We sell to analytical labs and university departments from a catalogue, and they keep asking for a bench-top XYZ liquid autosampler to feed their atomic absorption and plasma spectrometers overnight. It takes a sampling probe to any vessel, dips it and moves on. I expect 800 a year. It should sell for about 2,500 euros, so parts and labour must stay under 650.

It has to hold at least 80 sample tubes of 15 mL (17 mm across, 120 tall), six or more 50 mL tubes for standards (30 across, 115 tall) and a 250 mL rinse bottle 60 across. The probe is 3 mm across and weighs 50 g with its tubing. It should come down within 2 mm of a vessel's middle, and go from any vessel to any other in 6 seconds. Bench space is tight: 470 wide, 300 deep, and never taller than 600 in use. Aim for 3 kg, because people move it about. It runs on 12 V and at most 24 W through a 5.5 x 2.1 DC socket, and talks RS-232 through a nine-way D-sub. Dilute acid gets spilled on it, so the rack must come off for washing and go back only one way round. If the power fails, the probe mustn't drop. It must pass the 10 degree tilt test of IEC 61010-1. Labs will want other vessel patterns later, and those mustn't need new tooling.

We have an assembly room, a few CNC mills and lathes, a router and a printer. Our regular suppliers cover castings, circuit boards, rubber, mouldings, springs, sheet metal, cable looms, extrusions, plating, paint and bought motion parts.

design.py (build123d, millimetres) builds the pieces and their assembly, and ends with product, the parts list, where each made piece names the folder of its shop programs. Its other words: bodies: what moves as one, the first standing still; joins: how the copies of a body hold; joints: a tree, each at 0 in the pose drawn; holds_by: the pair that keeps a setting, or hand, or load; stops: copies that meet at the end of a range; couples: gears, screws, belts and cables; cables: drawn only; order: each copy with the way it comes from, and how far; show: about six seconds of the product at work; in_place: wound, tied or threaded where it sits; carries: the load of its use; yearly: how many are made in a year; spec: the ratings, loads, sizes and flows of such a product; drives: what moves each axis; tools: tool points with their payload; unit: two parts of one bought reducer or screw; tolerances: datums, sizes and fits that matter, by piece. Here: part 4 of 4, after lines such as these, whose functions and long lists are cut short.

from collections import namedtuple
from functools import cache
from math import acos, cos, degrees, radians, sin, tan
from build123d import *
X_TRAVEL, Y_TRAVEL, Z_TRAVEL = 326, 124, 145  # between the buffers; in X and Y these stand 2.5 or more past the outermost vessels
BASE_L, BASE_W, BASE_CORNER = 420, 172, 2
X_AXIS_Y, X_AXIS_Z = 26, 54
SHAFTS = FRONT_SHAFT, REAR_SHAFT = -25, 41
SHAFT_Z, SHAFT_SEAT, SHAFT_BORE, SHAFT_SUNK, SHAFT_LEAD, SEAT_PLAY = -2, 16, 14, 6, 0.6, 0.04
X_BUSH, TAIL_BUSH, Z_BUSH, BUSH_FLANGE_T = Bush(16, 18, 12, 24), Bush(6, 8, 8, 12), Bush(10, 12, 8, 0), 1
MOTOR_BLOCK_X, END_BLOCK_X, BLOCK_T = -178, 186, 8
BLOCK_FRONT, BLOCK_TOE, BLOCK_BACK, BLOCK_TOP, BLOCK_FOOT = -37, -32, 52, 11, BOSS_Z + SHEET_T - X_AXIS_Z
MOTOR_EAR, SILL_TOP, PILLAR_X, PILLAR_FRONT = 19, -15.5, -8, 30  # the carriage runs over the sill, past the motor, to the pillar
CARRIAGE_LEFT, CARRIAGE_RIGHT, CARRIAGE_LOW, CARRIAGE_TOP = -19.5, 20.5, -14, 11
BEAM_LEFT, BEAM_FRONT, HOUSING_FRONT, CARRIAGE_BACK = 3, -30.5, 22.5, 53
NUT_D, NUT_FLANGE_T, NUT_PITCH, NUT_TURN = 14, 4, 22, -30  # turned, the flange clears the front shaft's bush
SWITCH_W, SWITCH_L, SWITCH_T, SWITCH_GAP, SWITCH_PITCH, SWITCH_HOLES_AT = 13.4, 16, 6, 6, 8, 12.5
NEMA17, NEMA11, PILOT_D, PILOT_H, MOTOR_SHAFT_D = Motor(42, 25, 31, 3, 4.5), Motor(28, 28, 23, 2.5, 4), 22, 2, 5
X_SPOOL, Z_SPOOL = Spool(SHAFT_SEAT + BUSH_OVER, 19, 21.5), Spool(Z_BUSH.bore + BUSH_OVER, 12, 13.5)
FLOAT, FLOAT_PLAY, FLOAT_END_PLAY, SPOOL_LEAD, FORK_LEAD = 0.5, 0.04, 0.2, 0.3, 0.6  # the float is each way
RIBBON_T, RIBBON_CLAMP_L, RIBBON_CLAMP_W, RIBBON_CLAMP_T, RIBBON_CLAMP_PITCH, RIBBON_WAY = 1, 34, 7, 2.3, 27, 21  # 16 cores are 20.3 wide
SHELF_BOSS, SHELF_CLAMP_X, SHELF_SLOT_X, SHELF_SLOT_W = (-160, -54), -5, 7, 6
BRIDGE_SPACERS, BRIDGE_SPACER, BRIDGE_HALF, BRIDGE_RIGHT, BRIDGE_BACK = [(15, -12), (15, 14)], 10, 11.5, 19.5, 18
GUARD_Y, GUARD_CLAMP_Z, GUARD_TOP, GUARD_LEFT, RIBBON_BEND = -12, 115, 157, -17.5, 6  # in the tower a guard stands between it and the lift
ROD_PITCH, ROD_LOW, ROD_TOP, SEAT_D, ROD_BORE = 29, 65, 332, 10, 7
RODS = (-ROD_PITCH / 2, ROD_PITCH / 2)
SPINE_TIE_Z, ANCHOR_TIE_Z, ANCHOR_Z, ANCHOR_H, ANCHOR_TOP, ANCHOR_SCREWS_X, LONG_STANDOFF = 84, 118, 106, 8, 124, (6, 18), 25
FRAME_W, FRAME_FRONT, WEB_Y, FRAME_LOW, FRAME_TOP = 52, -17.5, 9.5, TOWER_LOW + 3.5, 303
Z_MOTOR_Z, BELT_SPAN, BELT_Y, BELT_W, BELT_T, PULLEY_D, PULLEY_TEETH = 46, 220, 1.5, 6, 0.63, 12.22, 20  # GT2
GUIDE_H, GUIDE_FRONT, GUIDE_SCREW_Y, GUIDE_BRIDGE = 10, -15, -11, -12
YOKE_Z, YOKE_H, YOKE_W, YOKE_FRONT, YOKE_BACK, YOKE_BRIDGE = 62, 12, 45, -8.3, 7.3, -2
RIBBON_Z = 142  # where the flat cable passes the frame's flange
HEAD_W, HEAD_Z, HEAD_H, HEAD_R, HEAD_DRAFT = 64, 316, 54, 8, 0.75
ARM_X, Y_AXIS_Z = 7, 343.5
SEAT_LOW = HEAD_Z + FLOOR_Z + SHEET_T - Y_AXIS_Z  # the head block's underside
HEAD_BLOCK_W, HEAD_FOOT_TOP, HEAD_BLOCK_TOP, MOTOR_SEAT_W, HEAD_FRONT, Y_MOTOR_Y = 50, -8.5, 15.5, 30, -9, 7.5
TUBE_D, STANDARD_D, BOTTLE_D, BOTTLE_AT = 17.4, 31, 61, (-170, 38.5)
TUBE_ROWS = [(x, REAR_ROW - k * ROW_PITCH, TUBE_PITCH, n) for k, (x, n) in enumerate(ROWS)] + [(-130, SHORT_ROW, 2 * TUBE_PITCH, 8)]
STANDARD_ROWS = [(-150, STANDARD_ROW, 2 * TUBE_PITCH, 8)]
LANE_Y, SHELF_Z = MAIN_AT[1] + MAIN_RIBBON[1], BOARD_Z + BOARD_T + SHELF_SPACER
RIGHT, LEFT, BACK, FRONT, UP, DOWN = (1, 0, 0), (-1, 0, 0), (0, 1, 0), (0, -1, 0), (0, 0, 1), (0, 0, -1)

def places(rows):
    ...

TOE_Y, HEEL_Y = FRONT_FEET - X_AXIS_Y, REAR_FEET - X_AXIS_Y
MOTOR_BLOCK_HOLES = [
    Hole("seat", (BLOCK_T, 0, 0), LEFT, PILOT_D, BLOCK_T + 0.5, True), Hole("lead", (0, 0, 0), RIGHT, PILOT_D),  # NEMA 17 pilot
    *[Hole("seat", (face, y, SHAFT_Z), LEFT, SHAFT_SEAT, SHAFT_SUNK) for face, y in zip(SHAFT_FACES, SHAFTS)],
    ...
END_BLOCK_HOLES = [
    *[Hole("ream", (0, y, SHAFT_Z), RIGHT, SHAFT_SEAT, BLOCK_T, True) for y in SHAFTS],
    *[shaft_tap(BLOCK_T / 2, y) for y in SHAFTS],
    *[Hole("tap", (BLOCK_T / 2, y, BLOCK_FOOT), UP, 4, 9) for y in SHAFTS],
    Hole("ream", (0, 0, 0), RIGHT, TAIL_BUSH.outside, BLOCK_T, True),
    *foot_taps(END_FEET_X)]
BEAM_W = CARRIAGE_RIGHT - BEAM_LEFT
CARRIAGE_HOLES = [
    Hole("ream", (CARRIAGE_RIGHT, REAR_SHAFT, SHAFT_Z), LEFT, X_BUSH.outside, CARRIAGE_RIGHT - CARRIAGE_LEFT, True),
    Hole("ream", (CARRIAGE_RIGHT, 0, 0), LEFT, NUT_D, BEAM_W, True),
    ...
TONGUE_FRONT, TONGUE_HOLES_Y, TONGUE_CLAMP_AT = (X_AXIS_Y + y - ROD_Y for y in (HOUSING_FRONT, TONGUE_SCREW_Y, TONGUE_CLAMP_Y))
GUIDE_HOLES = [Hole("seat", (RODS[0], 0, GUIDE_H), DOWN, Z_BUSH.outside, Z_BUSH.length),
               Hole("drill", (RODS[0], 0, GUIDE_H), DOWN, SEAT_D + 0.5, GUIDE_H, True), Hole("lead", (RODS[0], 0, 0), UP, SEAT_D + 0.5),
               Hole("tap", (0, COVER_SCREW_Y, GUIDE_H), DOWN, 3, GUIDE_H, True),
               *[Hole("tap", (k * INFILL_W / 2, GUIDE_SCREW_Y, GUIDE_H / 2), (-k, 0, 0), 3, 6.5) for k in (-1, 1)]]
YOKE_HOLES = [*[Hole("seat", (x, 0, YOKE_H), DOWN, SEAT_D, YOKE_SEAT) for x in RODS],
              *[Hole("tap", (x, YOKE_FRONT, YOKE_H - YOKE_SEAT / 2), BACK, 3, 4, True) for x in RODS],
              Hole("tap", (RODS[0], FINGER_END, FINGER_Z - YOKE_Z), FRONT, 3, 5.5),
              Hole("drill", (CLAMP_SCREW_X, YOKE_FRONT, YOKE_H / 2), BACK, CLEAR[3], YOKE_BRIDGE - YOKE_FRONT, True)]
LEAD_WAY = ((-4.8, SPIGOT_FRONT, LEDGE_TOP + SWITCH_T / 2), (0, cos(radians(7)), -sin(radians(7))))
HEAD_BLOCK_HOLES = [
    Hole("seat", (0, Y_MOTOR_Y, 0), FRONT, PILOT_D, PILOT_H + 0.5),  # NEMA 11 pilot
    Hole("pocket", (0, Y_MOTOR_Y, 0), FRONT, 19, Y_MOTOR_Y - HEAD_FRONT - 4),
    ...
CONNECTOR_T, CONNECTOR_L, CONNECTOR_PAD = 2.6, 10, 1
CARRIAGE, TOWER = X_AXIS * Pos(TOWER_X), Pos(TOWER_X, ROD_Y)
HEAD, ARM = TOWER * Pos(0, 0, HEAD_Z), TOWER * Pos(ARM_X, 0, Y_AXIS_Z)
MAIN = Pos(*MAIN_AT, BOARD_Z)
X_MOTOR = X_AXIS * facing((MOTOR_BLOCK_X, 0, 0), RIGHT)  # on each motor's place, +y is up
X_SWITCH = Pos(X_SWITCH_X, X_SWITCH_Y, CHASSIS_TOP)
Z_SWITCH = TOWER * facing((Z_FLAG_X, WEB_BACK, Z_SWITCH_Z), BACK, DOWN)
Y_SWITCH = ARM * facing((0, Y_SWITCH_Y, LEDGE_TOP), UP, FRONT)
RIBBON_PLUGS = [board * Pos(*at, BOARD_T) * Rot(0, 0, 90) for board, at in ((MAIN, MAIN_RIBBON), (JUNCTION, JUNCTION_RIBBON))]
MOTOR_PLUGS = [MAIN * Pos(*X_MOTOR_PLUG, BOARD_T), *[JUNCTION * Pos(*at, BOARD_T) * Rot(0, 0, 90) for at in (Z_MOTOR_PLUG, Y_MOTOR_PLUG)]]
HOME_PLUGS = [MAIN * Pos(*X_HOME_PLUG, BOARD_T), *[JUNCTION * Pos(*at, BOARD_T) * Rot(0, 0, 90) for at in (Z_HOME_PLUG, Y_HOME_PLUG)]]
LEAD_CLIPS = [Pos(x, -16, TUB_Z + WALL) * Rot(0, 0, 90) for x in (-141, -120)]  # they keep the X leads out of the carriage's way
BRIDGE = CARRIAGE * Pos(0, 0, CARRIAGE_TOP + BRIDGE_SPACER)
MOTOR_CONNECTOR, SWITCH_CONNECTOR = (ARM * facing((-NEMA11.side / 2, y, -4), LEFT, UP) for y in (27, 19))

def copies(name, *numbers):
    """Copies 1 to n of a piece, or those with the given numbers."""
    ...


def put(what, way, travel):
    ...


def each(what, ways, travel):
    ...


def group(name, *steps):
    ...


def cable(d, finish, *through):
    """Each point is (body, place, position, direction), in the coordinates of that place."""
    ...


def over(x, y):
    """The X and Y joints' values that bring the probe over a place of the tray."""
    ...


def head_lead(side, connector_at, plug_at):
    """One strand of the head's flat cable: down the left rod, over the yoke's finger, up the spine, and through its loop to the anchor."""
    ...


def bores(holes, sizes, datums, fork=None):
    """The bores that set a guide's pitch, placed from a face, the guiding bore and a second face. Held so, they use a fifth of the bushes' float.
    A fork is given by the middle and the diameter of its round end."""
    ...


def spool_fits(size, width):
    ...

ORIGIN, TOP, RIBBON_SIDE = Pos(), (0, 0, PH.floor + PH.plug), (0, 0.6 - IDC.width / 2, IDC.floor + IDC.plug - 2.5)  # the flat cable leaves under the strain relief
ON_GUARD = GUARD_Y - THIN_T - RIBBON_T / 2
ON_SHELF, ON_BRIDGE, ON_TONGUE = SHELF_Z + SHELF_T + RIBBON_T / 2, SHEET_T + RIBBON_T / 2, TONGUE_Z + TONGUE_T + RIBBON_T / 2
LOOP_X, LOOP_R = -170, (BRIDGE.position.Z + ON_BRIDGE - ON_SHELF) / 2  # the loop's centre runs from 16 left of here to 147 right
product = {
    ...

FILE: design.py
    # Rails: 12 V from an outside 2.5 A supply at the DC socket, through a 2.5 A fuse and a reverse-polarity MOSFET, to the three drivers (1.7 A at most); 5 V 0.1 A from the regulator for logic and switches.
    # X motor (0.8 A a phase): driver U4, its own lead. X home switch: input PC0, its own lead.
    # Z motor (0.8 A) and Y motor (0.6 A): drivers U5 and U6, and eight cores of the flat cable to the junction board. The Z motor and switch have their own leads from there.
    # Z and Y home switches: inputs PC1 and PC2, two cores of the flat cable; its other six cores carry 5 V and ground.
    # Y motor and switch: a high-flex flat cable of 7 cores, 4.5 x 0.7, to two connectors in the head. Its small plugs pass the spine's window and the left rod.
    # There is no stop button or encoder: the host's command over RS-232, or loss of power, stops the drives. The Z brake needs no current, and then holds the head.
    "cables": [
        cable(RIBBON_T, "grey rubber",
              ("base", RIBBON_PLUGS[0], RIBBON_SIDE, FRONT), ("base", ORIGIN, (SHELF_SLOT_X - 3, LANE_Y, ON_SHELF - 7), RIGHT),
              ("base", ORIGIN, (SHELF_SLOT_X + 0.5, LANE_Y, ON_SHELF - 3.5), UP), ("base", ORIGIN, (SHELF_SLOT_X - 3, LANE_Y, ON_SHELF), LEFT),
              ("base", ORIGIN, (SHELF_CLAMP_X - RIBBON_CLAMP_W, LANE_Y, ON_SHELF), LEFT), ("base", ORIGIN, (LOOP_X, LANE_Y, ON_SHELF), LEFT),
              ("tower", ORIGIN, (LOOP_X - LOOP_R, LANE_Y, ON_SHELF + LOOP_R), UP), ("tower", ORIGIN, (LOOP_X, LANE_Y, ON_SHELF + 2 * LOOP_R), RIGHT),
              ("tower", BRIDGE, (-RIBBON_WAY / 2, LANE_Y - X_AXIS_Y, ON_BRIDGE), RIGHT), ("tower", BRIDGE, (0, LANE_Y - X_AXIS_Y + RIBBON_WAY / 2, ON_BRIDGE), BACK),
              ("tower", BRIDGE, (0, BRIDGE_BACK, ON_BRIDGE), BACK), ("tower", TOWER, (0, TONGUE_CLAMP_AT - RIBBON_CLAMP_W / 2, ON_TONGUE), BACK),
              ("tower", TOWER, (0, ON_GUARD - RIBBON_BEND, ON_TONGUE), BACK), ("tower", TOWER, (0, ON_GUARD, ON_TONGUE + RIBBON_BEND), UP),
              ("tower", TOWER, (0, ON_GUARD, RIBBON_Z - 10), UP), ("tower", TOWER, (10, ON_GUARD, RIBBON_Z), RIGHT), ("tower", TOWER, (23.5, ON_GUARD, RIBBON_Z), RIGHT),
              ("tower", TOWER, (27.6, -9.4, RIBBON_Z), BACK), ("tower", TOWER, (27.6, 28, RIBBON_Z), BACK), ("tower", RIBBON_PLUGS[1], RIBBON_SIDE, BACK)),
        cable(2.5, "black rubber",  # X motor: under the outrigger, and along the board's edge
              ("base", X_MOTOR, (-21, -14, -21), LEFT), ("base", ORIGIN, (-195, -11, 31), (0.5, -0.7, -0.7)), ("base", ORIGIN, (-178, -17.4, 24), RIGHT),
              *[("base", place, (-1.4, y, 2.5), FRONT) for place in LEAD_CLIPS for y in (6, -6)], ("base", MAIN, (-75, 34, 2), (1, 0.3, 0.4)), ("base", MAIN, (-60, 35.5, 5), RIGHT),
              ("base", MAIN, (-47, 32, 10), (0.5, -0.5, 1)), ("base", MOTOR_PLUGS[0], (-6.5, 0.5, 17), RIGHT), ("base", MOTOR_PLUGS[0], TOP, DOWN)),
        cable(2, "grey rubber",  # X home switch
              ("base", X_SWITCH, (-SWITCH_L, 0, 3), LEFT), ("base", ORIGIN, (-168.5, 37, 33), FRONT), ("base", ORIGIN, (-167.5, 22, 35), FRONT),
              ("base", ORIGIN, (-166.5, -4, 33), FRONT), ("base", ORIGIN, (-161, -13, 27), (1, -0.4, -0.7)),
              *[("base", place, (1.4, y, 2.5), FRONT) for place in LEAD_CLIPS for y in (6, -6)], ("base", MAIN, (-77, 36.5, 1), (1, 0.2, 0.5)), ("base", MAIN, (-60, 37.8, 6), RIGHT),
              ("base", MAIN, (-37, 36, 7), (1, -0.3, 0.2)), ("base", MAIN, (-30.5, 32, 13), (0.3, -0.2, 1)),
              ("base", HOME_PLUGS[0], (-5.5, 1.5, 16.5), (1, -0.3, 0)), ("base", HOME_PLUGS[0], TOP, DOWN)),
        cable(2.5, "black rubber",  # Z motor
              ("tower", TOWER, (12, 32, Z_MOTOR_Z + NEMA17.side / 2), UP), ("tower", TOWER, (12, 38.5, ANCHOR_Z), UP), ("tower", MOTOR_PLUGS[1], (9, 0, 18), LEFT),
              ("tower", MOTOR_PLUGS[1], TOP, DOWN)),
        cable(2, "grey rubber",  # Z home switch
              ("tower", Z_SWITCH, (-SWITCH_L, 0, 3), LEFT), ("tower", TOWER, (3, 25, 242), (0.5, 1, 0)), ("tower", TOWER, (12, 36, 228), DOWN),
              ("tower", HOME_PLUGS[1], (-7, 0, 16), RIGHT), ("tower", HOME_PLUGS[1], TOP, DOWN)),
        cable(1, "black rubber",  # the Y motor's four wires, side by side
              ("head", MOTOR_CONNECTOR, (-8, 0, 0), UP), ("head", MOTOR_CONNECTOR, (-4.5, 0, 3), RIGHT), ("head", MOTOR_CONNECTOR, (0, 0, CONNECTOR_PAD + CONNECTOR_T / 2), RIGHT)),
        cable(2, "grey rubber",  # Y home switch
              ("head", Y_SWITCH, (-SWITCH_L, 0, 3), LEFT), ("head", ARM, *LEAD_WAY),
              ("head", ARM, Vector(LEAD_WAY[0]) + Vector(LEAD_WAY[1]) * 44.5, LEAD_WAY[1]), ("head", ARM, (-10.5, 19, -19), LEFT),
              ("head", SWITCH_CONNECTOR, (-8, 0, CONNECTOR_PAD + CONNECTOR_T / 2), RIGHT), ("head", SWITCH_CONNECTOR, (0, 0, CONNECTOR_PAD + CONNECTOR_T / 2), RIGHT)),
        head_lead(-1, MOTOR_CONNECTOR, MOTOR_PLUGS[2]), head_lead(1.2, SWITCH_CONNECTOR, HOME_PLUGS[2]),
    ],
    "order": [
        {"put": ["Tub-1"]},
        put(copies("Lid insert", 4) + copies("Chassis insert", 6) + copies("Board insert", 4) + ["Shelf insert-1"], UP, 70),
        put("Slot strip-1", UP, 40), put(copies("Lead clip", 2), UP, 60),
        group("main board", "Main board-1", put(["DC socket-1", "Host socket-1", "Ribbon header-1", "Motor header-1", "Switch header-1"], UP, 20),
              put("Socket plate-1", RIGHT, 15), put(copies("Jack screw", 2), RIGHT, 15)),
        {"put": ["@main board"], "path": [(-5, 0, 0), (0, 0, 70)]}, put(copies("Board spacer", 4), UP, 60),
        group("x drive", "Motor block-1", put(["X motor-1", "X lead screw-1"], LEFT, 380), put(copies("X motor screw", 4), RIGHT, 30),
              put(["Front shaft-1", "Rear shaft-1"], RIGHT, 30), put(copies("Shaft set screw", 2), UP, 15), put("X buffer-1", RIGHT, 390),
              group("carriage", "X carriage-1", put("X bush-1", LEFT, 15), put("X bush-2", RIGHT, 15), put("X flag-1", DOWN, 10), put(copies("Tongue dowel", 2), UP, 10),
                    put("X nut-1", LEFT, 50), put(copies("Nut screw", 2), LEFT, 40), put(copies("Bridge spacer", 2), UP, 10), put("X float bush-1", FRONT, 20)),
              put("@carriage", RIGHT, 360), put("X buffer-2", RIGHT, 15),
              group("far end", "End block-1", put("Tail bush-1", LEFT, 10)),
              put("@far end", RIGHT, 25)),
        group("x stage", "Chassis-1", put(copies("Switch nut", 2), DOWN, 10), put("Home switch-1", UP, 15), put(copies("Switch screw", 2), UP, 20),
              put("@x drive", UP, 30), put(copies("Block screw", 4), DOWN, 15), put(copies("Shaft set screw", 3, 4), UP, 15)),
        put("@x stage", UP, 70), put(copies("Chassis screw", 6), UP, 60),
        put(copies("Foot", 2) + copies("Skid foot", 2), DOWN, 25), put(copies("Foot screw", 4), DOWN, 40), put(copies("Foot pad", 4), DOWN, 10),
        group("head cover", "Head cover-1", put(copies("Head insert", 2), DOWN, 15), {"put": ["Head plug-1"], "path": [(2.5, 0, 0), (0, 0, -55)]}, put("Tube clip-1", BACK, 15)),
        group("holder", "Probe holder-1", put("Y nut-1", BACK, 30), put(copies("Y nut screw", 2), BACK, 15)),
        group("head", "Head block-1", put("Home switch-3", UP, 40), put(copies("Switch screw", 5, 6), UP, 40),
              put(["Y motor-1", "Y lead screw-1"], BACK, 210), put(copies("Y motor screw", 2), FRONT, 55), put(["Motor connector-1", "Switch connector-1"], LEFT, 25),
              put(["Top rail-1", "Low rail-1"], FRONT, 15), put("Y buffer-1", FRONT, 145), put("@holder", FRONT, 150), put("Y buffer-2", FRONT, 10),
              put("Arm-1", FRONT, 200), put(copies("Arm screw", 2), DOWN, 15), put("Arm cap-1", FRONT, 15), put("Cap screw-1", DOWN, 15),
              put("Head floor-1", DOWN, 10), put(copies("Floor screw", 2), DOWN, 15)),
        *[group(f"guide {k}", f"Guide block-{k}", put(f"Z bush-{k}", UP, 15), {"put": [f"Z float bush-{k}"], "path": [(-RODS[1], 0, 0), (0, 20, 0)]}) for k in (1, 2)],
        group("lift", "Yoke-1", put(copies("Lift rod", 2), UP, 15), put(copies("Yoke set screw", 2), FRONT, 20),  # the cone screws clock the rods before the head goes on
              put("Upper buffer-1", UP, 265), put("@guide 1", UP, 120), put("@guide 2", UP, 50)),
        group("junction board", "Junction board-1", put(["Ribbon header-2", *copies("Motor header", 2, 3), *copies("Switch header", 2, 3)], BACK, 15)),
        group("apron", "Tower apron-1", put(copies("Apron nut", 2), DOWN, 10)),
        group("tower", "Tower frame-1", put(copies("Switch nut", 3, 4) + copies("Standoff", 2) + copies("Anchor standoff", 2), FRONT, 55), put(copies("Brake standoff", 2), BACK, 45),
              *each(copies("Shell nut", 2), (UP, DOWN), 10),
              put(["Z motor-1", "Z rotor-1"], BACK, 45), put(copies("Z motor screw", 4), FRONT, 40), put("Z pulley-1", FRONT, 40), put("Pulley set screw-1", UP, 20),
              put(copies("Lower buffer", 2), FRONT, 30), *each(copies("Buffer screw", 2), (LEFT, RIGHT), 15),
              group("idler", "Idler axle-1", put(["Idler-1", "Idler race-1"], BACK, 30), put("Idler spacer-1", BACK, 20)), put("@idler", FRONT, 45), put("Axle nut-1", BACK, 15),
              {"put": ["Z belt-1"], "in_place": "wound"},  # the endless belt is looped over both wheels while the idler is slack
              put(["Z brake-1", "Brake hub-1"], FRONT, 15), put(copies("Brake screw", 2), FRONT, 15),
              put("Home switch-2", BACK, 10), put(copies("Switch screw", 3, 4), BACK, 15), put("@junction board", BACK, 15), put(copies("Junction screw", 2), BACK, 15),
              put("Belt clamp-1", FRONT, 40),  # the strand is bent aside and laid into its slot
              put("@lift", FRONT, 40), put(copies("Guide screw", 2), LEFT, 15), put(copies("Guide screw", 3, 4), RIGHT, 15), put("Clamp screw-1", FRONT, 30),
              put("Cable spine-1", BACK, 30), put("Spine screw-1", BACK, 30), put("Cable anchor-1", BACK, 15), put(copies("Anchor screw", 2), BACK, 15),
              put("Slot bracket-1", FRONT, 20), put(copies("Frame dowel", 2), LEFT, 15), put(copies("Frame dowel", 3, 4), RIGHT, 15),  # the bracket that was reamed with this frame
              put(copies("Frame screw", 2), LEFT, 15), put(copies("Frame screw", 3, 4), RIGHT, 15),
              put("Cable guard-1", FRONT, 20), put("Ribbon plug-2", BACK, 20), put("Ribbon clamp-4", FRONT, 15), put(copies("Ribbon screw", 7, 8), FRONT, 15),
              put("Tower cover-1", UP, 330), put("Cover screw-1", UP, 15), put("@apron", DOWN, 60), put(copies("Apron screw", 2), UP, 15),
              put("@head", UP, 25), *each(copies("Rod set screw", 2), (LEFT, RIGHT), 15),
              put([*copies("Motor plug", 2, 3), *copies("Switch plug", 2, 3)], BACK, 15), {"put": copies("Cable tie", 2), "in_place": "tied"},
              put("@head cover", UP, 60), put(copies("Head screw", 2), DOWN, 15),
              put("Tower shell-1", BACK, 45), *each(copies("Shell screw", 2), (DOWN, UP), 7)),  # the head is slid up for the upper one
        put("@tower", UP, 70), put(copies("Tongue screw", 2), UP, 20),
        put(["Ribbon plug-1", "Motor plug-1", "Switch plug-1"], UP, 50),
        group("shelf", "Cable shelf-1", put(copies("Ribbon nut", 2), DOWN, 10)), put("@shelf", UP, 40), put(copies("Shelf screw", 5), UP, 40),
        group("bridge", "Cable bridge-1", put(copies("Ribbon nut", 3, 4), DOWN, 10)), put("@bridge", UP, 15), put(copies("Bridge screw", 2), UP, 15),
        put(copies("Ribbon clamp", 3), UP, 35), put(copies("Ribbon screw", 6), UP, 35),
        put(copies("End panel", 2), UP, 60), put("Lid-1", UP, 30), put(copies("Lid screw", 4), UP, 45), put(copies("Screw cap", 4), UP, 10),
        group("tray", "Tray plate-2", put(copies("Tray screw", 7), UP, 20), put(copies("Upper post", 7), DOWN, 15), put("Tray plate-1", DOWN, 20),
              put(copies("Lower post", 7), DOWN, 15), put("Tray floor-1", DOWN, 15), put(copies("Tray floor screw", 7), DOWN, 20)),
        put("@tray", UP, 30),
        group("guide", "Probe guide-1", put("Guide collar-1", UP, 10)),
        put("@guide", UP, 140),
    ],
    "show": [
        {"move": {"z": Z_TRAVEL}, "seconds": 1.2},
        {"move": over(*BOTTLE_AT), "seconds": 0.4},  # to the rinse bottle
        {"move": {"z": 0}, "seconds": 1.2},
        {"move": {"z": Z_TRAVEL}, "seconds": 1.2},
        {"move": over(*places(STANDARD_ROWS)[-1]), "seconds": 2},  # to the last standard
        {"move": {"z": 0}, "seconds": 1.2},
        {"move": {"z": Z_TRAVEL}, "seconds": 1.2},
        {"move": over(*places(TUBE_ROWS[2:3])[6]), "seconds": 1.1},  # to a sample in the third row
        {"move": {"z": 0}, "seconds": 1.2},
    ],
    "tolerances": {
        "Motor block": bores(MOTOR_BLOCK_HOLES, (SHAFT_SEAT, PILOT_D), [(BLOCK_T / 2, 0, BLOCK_FOOT), (PILLAR_X - 3, REAR_SHAFT + SHAFT_SEAT / 2, SHAFT_Z), (BLOCK_T, 0, 15)]),
        "End block": bores(END_BLOCK_HOLES, (SHAFT_SEAT, TAIL_BUSH.outside), [(BLOCK_T / 2, HEEL_Y, BLOCK_FOOT), (3, REAR_SHAFT + SHAFT_SEAT / 2, SHAFT_Z), (0, 15, 0)]),
        "X carriage": bores(CARRIAGE_HOLES, (X_BUSH.outside, NUT_D), [(0, REAR_SHAFT, CARRIAGE_TOP), (0, REAR_SHAFT + X_BUSH.outside / 2, SHAFT_Z), (CARRIAGE_RIGHT, 20, 0)],
                            ((BEAM_LEFT + BEAM_W / 2, FRONT_SHAFT + FLOAT, SHAFT_Z), X_SPOOL.fork)),
        "Guide block": bores(GUIDE_HOLES, (Z_BUSH.outside,), [(RODS[1], GUIDE_SCREW_Y, GUIDE_H), (RODS[0], Z_BUSH.outside / 2, GUIDE_H / 2), (RODS[1], WEB_Y, GUIDE_H / 2)],
                             ((RODS[1] + FLOAT, 0, GUIDE_H / 2), Z_SPOOL.fork)),
        "Yoke": bores(YOKE_HOLES, (SEAT_D,), [(0, -5, YOKE_H), (RODS[0], SEAT_D / 2, YOKE_H / 2), (8, YOKE_FRONT, YOKE_H / 2)]),
        "Head block": bores(HEAD_BLOCK_HOLES, (SEAT_D,), [(15, -7, SEAT_LOW), (RODS[0] - ARM_X, SEAT_D / 2, SEAT_LOW + 4), (14, Y_MOTOR_Y, 0)]),
        "X float bush": spool_fits(X_SPOOL, BEAM_W), "Z float bush": spool_fits(Z_SPOOL, GUIDE_H),
        "together": [["Tower frame", "Slot bracket"]]},
    "spec": {"size": [BASE_L, None, HEAD_Z + HEAD_H], "grams": 3000, "volts": 12, "watts": 24},
}
